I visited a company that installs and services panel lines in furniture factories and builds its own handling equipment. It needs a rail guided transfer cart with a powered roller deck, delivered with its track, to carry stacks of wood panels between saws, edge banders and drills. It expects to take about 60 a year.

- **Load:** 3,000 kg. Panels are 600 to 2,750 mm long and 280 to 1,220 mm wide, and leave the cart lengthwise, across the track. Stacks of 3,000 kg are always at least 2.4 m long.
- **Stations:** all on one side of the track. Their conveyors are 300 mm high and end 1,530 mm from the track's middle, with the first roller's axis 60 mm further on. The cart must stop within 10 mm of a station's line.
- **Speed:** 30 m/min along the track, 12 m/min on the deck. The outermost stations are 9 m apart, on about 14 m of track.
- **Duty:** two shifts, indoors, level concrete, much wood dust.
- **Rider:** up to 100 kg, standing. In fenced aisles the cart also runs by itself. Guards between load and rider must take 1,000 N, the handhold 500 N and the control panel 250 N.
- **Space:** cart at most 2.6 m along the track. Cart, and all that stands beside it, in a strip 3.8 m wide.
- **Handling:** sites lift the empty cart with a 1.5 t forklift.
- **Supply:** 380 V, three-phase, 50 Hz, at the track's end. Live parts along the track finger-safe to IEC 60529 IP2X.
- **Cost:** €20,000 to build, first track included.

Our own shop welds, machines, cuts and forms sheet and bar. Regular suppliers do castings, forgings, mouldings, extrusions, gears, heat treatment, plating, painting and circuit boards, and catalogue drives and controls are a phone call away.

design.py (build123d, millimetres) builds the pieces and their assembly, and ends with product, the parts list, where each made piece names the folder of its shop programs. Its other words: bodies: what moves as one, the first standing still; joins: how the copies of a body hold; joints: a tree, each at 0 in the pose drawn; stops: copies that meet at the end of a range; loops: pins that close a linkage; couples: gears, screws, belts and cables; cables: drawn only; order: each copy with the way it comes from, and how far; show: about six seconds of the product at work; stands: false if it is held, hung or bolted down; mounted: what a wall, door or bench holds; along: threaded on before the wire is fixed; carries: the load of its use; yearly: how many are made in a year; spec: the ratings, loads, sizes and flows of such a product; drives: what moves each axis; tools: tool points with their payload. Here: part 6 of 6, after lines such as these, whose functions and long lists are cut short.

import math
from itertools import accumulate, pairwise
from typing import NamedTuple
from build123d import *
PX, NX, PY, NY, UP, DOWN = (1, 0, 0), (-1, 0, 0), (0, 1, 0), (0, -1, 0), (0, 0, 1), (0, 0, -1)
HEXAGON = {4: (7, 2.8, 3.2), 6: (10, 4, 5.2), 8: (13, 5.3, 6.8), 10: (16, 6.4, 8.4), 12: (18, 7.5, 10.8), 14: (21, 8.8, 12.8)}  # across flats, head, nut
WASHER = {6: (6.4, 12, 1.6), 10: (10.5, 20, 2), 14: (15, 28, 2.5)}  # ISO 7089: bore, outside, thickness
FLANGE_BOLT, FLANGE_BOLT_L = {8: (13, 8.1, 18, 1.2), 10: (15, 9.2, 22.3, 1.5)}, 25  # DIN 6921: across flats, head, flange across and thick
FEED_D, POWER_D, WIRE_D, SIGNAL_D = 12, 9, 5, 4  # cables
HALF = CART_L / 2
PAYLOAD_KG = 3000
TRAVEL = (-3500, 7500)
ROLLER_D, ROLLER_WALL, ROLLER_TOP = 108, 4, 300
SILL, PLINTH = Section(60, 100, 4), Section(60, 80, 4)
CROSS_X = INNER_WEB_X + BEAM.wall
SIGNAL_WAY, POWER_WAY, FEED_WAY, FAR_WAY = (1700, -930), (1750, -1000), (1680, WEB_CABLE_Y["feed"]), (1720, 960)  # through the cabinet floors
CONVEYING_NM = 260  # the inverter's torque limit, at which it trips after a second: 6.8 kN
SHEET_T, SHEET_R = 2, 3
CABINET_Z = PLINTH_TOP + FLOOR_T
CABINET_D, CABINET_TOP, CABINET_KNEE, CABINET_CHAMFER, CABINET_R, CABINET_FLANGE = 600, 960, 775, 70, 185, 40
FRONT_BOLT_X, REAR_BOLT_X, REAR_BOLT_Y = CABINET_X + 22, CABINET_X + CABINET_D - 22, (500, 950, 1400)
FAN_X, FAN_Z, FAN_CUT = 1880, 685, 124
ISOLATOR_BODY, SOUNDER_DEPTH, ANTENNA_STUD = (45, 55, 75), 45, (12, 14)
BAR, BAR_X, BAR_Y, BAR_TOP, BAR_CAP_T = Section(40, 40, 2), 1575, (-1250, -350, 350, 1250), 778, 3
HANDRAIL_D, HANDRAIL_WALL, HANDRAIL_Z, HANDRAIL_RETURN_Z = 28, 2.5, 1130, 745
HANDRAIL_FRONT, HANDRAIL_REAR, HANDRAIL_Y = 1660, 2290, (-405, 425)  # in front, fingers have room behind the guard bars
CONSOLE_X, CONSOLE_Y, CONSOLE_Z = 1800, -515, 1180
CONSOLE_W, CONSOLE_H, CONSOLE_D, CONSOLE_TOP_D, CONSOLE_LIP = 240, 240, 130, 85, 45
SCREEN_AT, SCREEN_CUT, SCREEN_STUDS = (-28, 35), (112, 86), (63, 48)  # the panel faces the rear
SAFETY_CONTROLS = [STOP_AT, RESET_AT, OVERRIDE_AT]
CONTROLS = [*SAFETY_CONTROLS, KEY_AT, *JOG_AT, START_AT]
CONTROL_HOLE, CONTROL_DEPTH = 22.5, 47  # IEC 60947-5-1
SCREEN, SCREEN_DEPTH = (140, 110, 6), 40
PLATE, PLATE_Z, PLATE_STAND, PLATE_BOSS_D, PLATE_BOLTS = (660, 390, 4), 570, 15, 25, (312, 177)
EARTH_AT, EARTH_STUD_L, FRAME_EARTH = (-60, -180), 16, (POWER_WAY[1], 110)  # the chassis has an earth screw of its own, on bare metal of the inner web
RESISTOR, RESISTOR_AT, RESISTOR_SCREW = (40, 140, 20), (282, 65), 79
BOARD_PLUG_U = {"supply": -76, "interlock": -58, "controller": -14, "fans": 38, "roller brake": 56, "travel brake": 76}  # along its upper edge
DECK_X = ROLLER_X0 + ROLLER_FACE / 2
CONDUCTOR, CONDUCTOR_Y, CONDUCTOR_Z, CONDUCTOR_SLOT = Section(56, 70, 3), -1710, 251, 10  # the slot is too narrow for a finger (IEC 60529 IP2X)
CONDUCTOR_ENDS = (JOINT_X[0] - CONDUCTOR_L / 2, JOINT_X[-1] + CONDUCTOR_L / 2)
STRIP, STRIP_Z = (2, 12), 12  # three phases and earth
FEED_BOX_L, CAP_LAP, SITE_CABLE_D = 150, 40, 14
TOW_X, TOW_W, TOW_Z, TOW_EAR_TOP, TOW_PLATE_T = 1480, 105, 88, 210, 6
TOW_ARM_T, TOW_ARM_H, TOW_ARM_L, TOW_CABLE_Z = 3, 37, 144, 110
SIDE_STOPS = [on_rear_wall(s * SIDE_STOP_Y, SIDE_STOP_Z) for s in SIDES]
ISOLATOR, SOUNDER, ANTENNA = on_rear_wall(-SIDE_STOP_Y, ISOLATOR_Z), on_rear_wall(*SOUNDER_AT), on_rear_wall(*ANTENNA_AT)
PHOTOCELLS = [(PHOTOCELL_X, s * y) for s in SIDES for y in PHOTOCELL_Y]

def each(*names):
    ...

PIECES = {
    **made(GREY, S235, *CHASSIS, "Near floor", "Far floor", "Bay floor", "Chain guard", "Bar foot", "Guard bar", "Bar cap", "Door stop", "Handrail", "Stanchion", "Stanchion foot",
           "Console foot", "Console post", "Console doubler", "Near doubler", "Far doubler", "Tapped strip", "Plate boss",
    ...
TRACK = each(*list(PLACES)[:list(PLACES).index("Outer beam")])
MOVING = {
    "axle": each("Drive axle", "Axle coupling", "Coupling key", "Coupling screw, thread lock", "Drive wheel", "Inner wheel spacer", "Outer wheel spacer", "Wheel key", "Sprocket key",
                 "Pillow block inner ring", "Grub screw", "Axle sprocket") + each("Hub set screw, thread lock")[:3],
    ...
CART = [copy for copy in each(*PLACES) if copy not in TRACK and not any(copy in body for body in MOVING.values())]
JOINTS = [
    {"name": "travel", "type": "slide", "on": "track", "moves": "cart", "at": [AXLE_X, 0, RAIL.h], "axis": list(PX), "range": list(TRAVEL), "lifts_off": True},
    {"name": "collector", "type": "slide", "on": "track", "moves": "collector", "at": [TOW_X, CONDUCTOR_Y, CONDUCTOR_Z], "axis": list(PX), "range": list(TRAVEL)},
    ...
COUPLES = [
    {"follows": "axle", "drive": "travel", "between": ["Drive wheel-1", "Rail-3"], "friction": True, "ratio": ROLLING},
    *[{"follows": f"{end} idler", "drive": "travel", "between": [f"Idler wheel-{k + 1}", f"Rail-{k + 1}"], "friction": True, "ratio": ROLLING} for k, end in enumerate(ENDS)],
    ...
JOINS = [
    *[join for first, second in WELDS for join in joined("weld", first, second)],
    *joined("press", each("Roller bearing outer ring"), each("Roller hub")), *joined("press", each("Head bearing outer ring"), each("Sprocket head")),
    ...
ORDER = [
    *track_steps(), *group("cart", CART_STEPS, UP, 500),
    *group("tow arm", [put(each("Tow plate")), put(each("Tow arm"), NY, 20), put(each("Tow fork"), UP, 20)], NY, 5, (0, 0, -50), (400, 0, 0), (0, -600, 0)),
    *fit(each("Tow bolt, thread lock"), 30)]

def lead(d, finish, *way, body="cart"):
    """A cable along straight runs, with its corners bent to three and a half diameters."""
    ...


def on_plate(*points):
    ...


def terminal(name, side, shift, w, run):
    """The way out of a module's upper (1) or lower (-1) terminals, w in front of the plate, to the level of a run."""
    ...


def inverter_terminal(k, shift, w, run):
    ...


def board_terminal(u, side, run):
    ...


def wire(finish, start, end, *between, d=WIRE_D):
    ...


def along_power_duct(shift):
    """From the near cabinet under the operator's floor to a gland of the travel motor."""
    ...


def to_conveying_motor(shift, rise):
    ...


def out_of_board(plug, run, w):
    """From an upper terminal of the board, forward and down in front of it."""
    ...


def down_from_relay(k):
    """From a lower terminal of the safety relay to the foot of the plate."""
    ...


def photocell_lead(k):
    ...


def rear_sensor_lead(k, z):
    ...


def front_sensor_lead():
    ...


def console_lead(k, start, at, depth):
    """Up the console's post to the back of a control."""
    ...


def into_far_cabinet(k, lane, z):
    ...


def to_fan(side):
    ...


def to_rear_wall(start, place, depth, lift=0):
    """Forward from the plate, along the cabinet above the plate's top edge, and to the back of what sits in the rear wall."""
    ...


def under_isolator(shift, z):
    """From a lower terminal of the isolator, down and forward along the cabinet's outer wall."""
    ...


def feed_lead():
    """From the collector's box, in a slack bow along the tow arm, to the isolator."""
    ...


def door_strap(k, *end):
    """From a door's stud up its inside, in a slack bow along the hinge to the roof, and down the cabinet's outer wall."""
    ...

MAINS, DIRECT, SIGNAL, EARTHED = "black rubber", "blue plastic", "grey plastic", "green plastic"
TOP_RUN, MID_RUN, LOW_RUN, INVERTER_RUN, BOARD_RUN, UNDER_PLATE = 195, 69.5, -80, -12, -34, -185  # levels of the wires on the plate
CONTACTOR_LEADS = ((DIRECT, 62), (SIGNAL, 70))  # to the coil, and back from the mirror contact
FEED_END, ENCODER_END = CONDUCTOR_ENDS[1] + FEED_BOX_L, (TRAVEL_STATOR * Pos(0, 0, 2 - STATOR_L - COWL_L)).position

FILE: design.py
CABLES = [
    lead(SITE_CABLE_D, MAINS, (FEED_END + 80, CONDUCTOR_Y, 0), *[(x, CONDUCTOR_Y, CONDUCTOR_Z + STRIP_Z) for x in (FEED_END + 80, FEED_END - 30)],
         (CONDUCTOR_ENDS[1], CONDUCTOR_Y + CONDUCTOR.w / 2 - CONDUCTOR.wall - STRIP[0], CONDUCTOR_Z + STRIP_Z), body="track"),
    feed_lead(),
    lead(POWER_D, MAINS, *under_isolator(0, PLATE_Z - 40), *on_plate((-300, -40, 30), (-300, MID_RUN, 30)), *terminal("Main breaker", -1, 0, 30, MID_RUN)[::-1]),
    lead(SIGNAL_D, EARTHED, *under_isolator(15, PLATE_Z + UNDER_PLATE - 15), *terminal("Terminal row", -1, 0, 30, UNDER_PLATE - 15)[::-1]),
    wire(EARTHED, terminal("Terminal row", -1, 50, 20, EARTH_AT[1] - 2), on_plate((EARTH_AT[0] - 5, EARTH_AT[1], 7), (EARTH_AT[0] - 35, EARTH_AT[1], 7)), d=SIGNAL_D),
    lead(SIGNAL_D, EARTHED, *on_plate((EARTH_AT[0] + 5, EARTH_AT[1], 7), (EARTH_AT[0] + 30, EARTH_AT[1], 7)),
         *[(POWER_WAY[0] + 8, POWER_WAY[1], z) for z in (PLATE_Z + EARTH_AT[1], FRAME_EARTH[1])], (CROSS_X + WASHER[6][2] + HEXAGON[6][1], *FRAME_EARTH)),
    door_strap(0, *map(tuple, on_plate((EARTH_AT[0], UNDER_PLATE - 50, 83), (EARTH_AT[0], UNDER_PLATE - 50, 7), (EARTH_AT[0], EARTH_AT[1] - 5, 7)))),
    door_strap(1, (FRONT_BOLT_X + FLANGE_BOLT[8][0] / 2, HALF - PLINTH.w / 2, CABINET_Z + SHEET_T + 4)),
    wire(MAINS, terminal("Main breaker", 1, 12, 30, TOP_RUN), terminal("First contactor", 1, 0, 30, TOP_RUN)),
    wire(MAINS, terminal("Main breaker", 1, -12, 45, TOP_RUN), terminal("Control breaker", 1, 0, 45, TOP_RUN)),
    wire(MAINS, terminal("First contactor", -1, 0, 35, MID_RUN), terminal("Second contactor", -1, 0, 35, MID_RUN)),
    *[wire(MAINS, terminal("Second contactor", 1, 0, w, TOP_RUN), inverter_terminal(k, -25, w, INVERTER_RUN), (45, TOP_RUN, w), (45, INVERTER_RUN, w)) for k, w in enumerate((55, 67))],
    wire(MAINS, inverter_terminal(1, 25, 40, BOARD_RUN), on_plate((RESISTOR_AT[0], RESISTOR_AT[1] - RESISTOR[1] / 2, 14), (RESISTOR_AT[0], BOARD_RUN, 14))),
    wire(MAINS, terminal("Control breaker", -1, 0, 45, MID_RUN), terminal("Power supply", 1, 0, 45, MID_RUN)),
    *[wire(DIRECT, terminal("Power supply", -1, 0, w, LOW_RUN), terminal(name, -1, 0, w, LOW_RUN), d=SIGNAL_D) for name, w in (("Controller", 45), ("Radio", 55), ("Safety relay", 65))],
    *[wire(finish, terminal(name, -1, shift, w, LOW_RUN - 10), board_terminal(BOARD_PLUG_U[plug], 1, run), (u, LOW_RUN - 10, w), (u, run, 18), d=SIGNAL_D)
      for finish, name, shift, w, plug, u, run in ((DIRECT, "Power supply", 0, 75, "supply", 70, BOARD_RUN - 8), (SIGNAL, "Safety relay", 0, 80, "interlock", 62, BOARD_RUN),
                                                   (SIGNAL, "Controller", 50, 38, "controller", 54, BOARD_RUN + 8))],
    wire(SIGNAL, terminal("Controller", -1, 30, 25, LOW_RUN), terminal("Radio", -1, 0, 25, LOW_RUN), d=SIGNAL_D),
    *[wire(finish, terminal("Safety relay", 1, -9, w, MID_RUN)[:1], terminal("First contactor", -1, 8, w, MID_RUN)[:1], d=SIGNAL_D) for finish, w in CONTACTOR_LEADS],
    *[wire(finish, terminal("Safety relay", 1, 5, w, MID_RUN), terminal("Second contactor", -1, 5, w, MID_RUN), d=SIGNAL_D) for finish, w in CONTACTOR_LEADS],
    *[wire(SIGNAL, terminal("Safety relay", 1, 18, w, MID_RUN), inverter_terminal(k, 12, w + 70, run), (15, MID_RUN, w), (15, run, w + 70), d=SIGNAL_D)
      for k, w, run in ((0, 44, INVERTER_RUN), (1, 52, INVERTER_RUN - 8), (1, 60, INVERTER_RUN - 16))],  # safe torque off of each, and the travel inverter's limit inputs
    wire(SIGNAL, terminal("Safety relay", -1, -15, 15, LOW_RUN), terminal("Controller", -1, 58, 15, LOW_RUN), d=SIGNAL_D),  # tells the controller of a stop
    wire(SIGNAL, terminal("Controller", 1, 50, 22, MID_RUN), inverter_terminal(0, -10, 40, INVERTER_RUN), (30, MID_RUN, 22), (30, INVERTER_RUN, 40), d=SIGNAL_D),
    wire(SIGNAL, inverter_terminal(0, 25, 40, INVERTER_RUN), inverter_terminal(1, -10, 40, INVERTER_RUN), d=SIGNAL_D),
    lead(POWER_D, MAINS, *inverter_terminal(0, 0, 105, UNDER_PLATE + 40), *to_conveying_motor(-7, -4)),
    lead(POWER_D, MAINS, *inverter_terminal(1, 0, 105, UNDER_PLATE + 40), *along_power_duct(-7)),
    lead(WIRE_D, DIRECT, *out_of_board("roller brake", BOARD_RUN, 122), *to_conveying_motor(8, 5)),
    lead(WIRE_D, DIRECT, *out_of_board("travel brake", BOARD_RUN - 6, 122), *along_power_duct(8)),
    *[photocell_lead(k) for k in range(len(PHOTOCELLS))], *[rear_sensor_lead(k, z) for k, z in enumerate((150, 144, 150))], front_sensor_lead(),
    lead(SIGNAL_D, SIGNAL, *terminal("Controller", -1, 15, 58, LOW_RUN - 20), *on_plate((100, LOW_RUN - 20, 58), (100, UNDER_PLATE, 58)), *into_far_cabinet(8, 1, ENCODER_END.Z),
         (FAR_WAY[0], ENCODER_END.Y + 40, ENCODER_END.Z), ENCODER_END + Vector(0, 40, 0), ENCODER_END),
    lead(SIGNAL_D, DIRECT, *out_of_board("fans", BOARD_RUN - 6, 70), *into_far_cabinet(9, 2, FAN_Z), *to_fan(1)),
    lead(SIGNAL_D, DIRECT, *out_of_board("fans", BOARD_RUN, 162)[:3], (to_fan(-1)[0][0], to_fan(-1)[0][1], PLATE_Z + BOARD_RUN), *to_fan(-1)),
    lead(SIGNAL_D, SIGNAL, *to_rear_wall(terminal("Safety relay", 1, -12, 80, MID_RUN), SIDE_STOPS[0], CONTROL_DEPTH)),
    lead(SIGNAL_D, SIGNAL, *down_from_relay(2), *into_far_cabinet(10, 3, CABINET_KNEE), *to_rear_wall([Vector()], SIDE_STOPS[1], CONTROL_DEPTH)[3:]),
    lead(SIGNAL_D, DIRECT, *to_rear_wall(terminal("Controller", 1, -40, 57, MID_RUN), SOUNDER, SOUNDER_DEPTH, 8)),
    lead(WIRE_D, MAINS, *to_rear_wall(terminal("Radio", 1, 12, 56, MID_RUN), ANTENNA, ANTENNA_STUD[1], 16)),
    *[console_lead(k, terminal("Safety relay", 1, 10 * k, 80, MID_RUN), at, CONTROL_DEPTH) for k, at in enumerate(SAFETY_CONTROLS)],
    *[console_lead(k, terminal("Controller", 1, 8 * k - 40, 57, MID_RUN), at, CONTROL_DEPTH) for k, at in enumerate(CONTROLS) if at not in SAFETY_CONTROLS],
    console_lead(len(CONTROLS), terminal("Controller", 1, 16, 57, MID_RUN), SCREEN_AT, SCREEN_DEPTH),
]

product = {
    "name": "Rail guided transfer cart with powered roller deck",
    "yearly": 60,
    "pieces": PIECES,
    "bodies": {"track": TRACK, "cart": CART, **MOVING},
    "joins": JOINS,
    "joints": JOINTS,
    "stops": [{"joint": "travel", "at": TRAVEL[0], "between": ["Outer beam-1", "Buffer-1"]}, {"joint": "travel", "at": TRAVEL[1], "between": ["Rear beam-1", "Buffer-3"]}],
    "couples": COUPLES,
    # The collector runs on the conductor's housing, and the fork pushes it along
    "loops": [{"between": ["cart", "collector"], "type": "slot", "along": list(PY), "at": [TOW_X, CONDUCTOR_Y, TOW_Z + TOW_ARM_H + TOW_PLATE_T / 2], "axis": list(UP)}],
    "drives": [{"joint": "travel", "by": ["Travel motor stator-1", "Travel motor rotor-1"], "rated": 2700, "peak": 4050, "speed": 500, "brake": True},
               {"joint": "conveying", "by": ["Conveying motor stator-1", "Conveying motor rotor-1"], "rated": CONVEYING_NM, "peak": CONVEYING_NM, "speed": 213, "brake": True}],
    "tools": [{"on": "Roller shaft-6", "at": [DECK_X, 0, ROLLER_TOP], "payload_kg": PAYLOAD_KG}],  # the stack lies on the rollers, over the middle of this shaft
    "carries": [{"on": each("Roller tube", "Plain roller tube"), "newtons": 9.81 * PAYLOAD_KG}, {"on": each("Bay floor"), "newtons": 1000}],

    # 380 V, three phases and earth, 16 A: feed box, conductor line, collector, 12 mm feed, isolator (worked and padlocked from outside), main breaker.
    #   Earth goes from the isolator's earth terminal to the terminal row, to the plate's stud, on to the chassis's screw, and in each motor's cable; the near cabinet takes it through the plate's
    #   bare bosses, the far one through a bolt on a bare seat, and each door by a strap.
    #   Two contactors in series feed the two inverters (4.1 A, 6.2 A peak); each has a 9 mm screened cable to its 1.5 kW motor (3.6 A); the travel inverter has the braking resistor.
    #   Travel is ramped at 0.3 m/s2, which takes 1500 N of the 2800 with which the loaded drive wheels grip; the station flags, not the encoder, give the final place.
    #.
    # 24 V, 5 A: control breaker and power supply; it feeds the controller, the radio, the safety relay, the touch screen and the interface board.
    #   Brakes, 1.05 A each: the board's two MOSFET outputs, each through a contact of its own in the safety relay; 5 mm leads to the motors' terminal boxes.
    #   A suppressor diode lets each coil's current fall against 50 V, so that a brake closes in about 40 ms.
    #   Travel encoder: the controller's counter input. Two fans, 0.2 A each: the board's fan socket. Inverters and radio: the controller's bus. Antenna: the radio's coaxial lead.
    #   Safety relay: three emergency stops (console, and each side) and the two overtravel sensors, all on two channels that open to stop, so that a broken lead stops the cart too.
    #   It drops both contactors, both inverters' safe torque off and both brakes, and tells the controller, which then forgets its commands. It closes again only on the
    #   reset button, and only if both contactors' mirror contacts have closed.
    #   Override key: the relay's sixth input, through the console's post. While it is held, for 30 s at most, the relay passes over the one overtravel sensor that has tripped,
    #   and can be reset; its lead to the travel inverter's limit inputs then bars the way toward that buffer and allows 3 m/min away from it, which clears the flag in 10 s.
    #   The stops and the other overtravel sensor stay live.
    #   Mode key, jog levers, start button and screen: the controller, through the console's post. Sounder: the controller, before and during every move.
    #   The cart has no scanner: it is driven by its rider, and runs in automatic only in a fenced aisle whose gates switch off the conductor line.
    #   Each fan blows filtered air in; it leaves by the exit filter, and carries off the near cabinet's 170 W at 12 K.
    # A cable of several cores, or a loom of single ones, is drawn as one, without its lugs and the ties that hold it to the frame
    "cables": CABLES,
    "order": ORDER,
    "show": [{"move": {"conveying": 540}, "seconds": 2.5, "steady": True}, {"move": {"travel": 5600}, "seconds": 4}, {"move": {"conveying": 0}, "seconds": 2.5, "steady": True},
             {"move": {"travel": 0}, "seconds": 4}],
    "stands": False,
    "mounted": each("Rail", "End rail", "Flag", "End stop", "Post foot", "Floor rest foot"),
    # The watts are one motor's: the controller never runs both at once.
    "spec": {"grams": 1430000, "volts": 380, "watts": 1500,
             "loads": [{"on": "Handrail-1", "newtons": 500, "way": list(NX), "at": [HANDRAIL_FRONT, 0, HANDRAIL_Z]},
                       {"on": "Guard bar-1", "newtons": 1000, "way": list(PX), "at": [BAR_X - BAR.h / 2, BAR_Y[0], BAR_TOP - BAR.w / 2]},
                       {"on": "Console body-1", "newtons": 250, "way": list(PX), "at": [CONSOLE_X, CONSOLE_Y, CONSOLE_Z + CONSOLE_H / 2]}]},
}
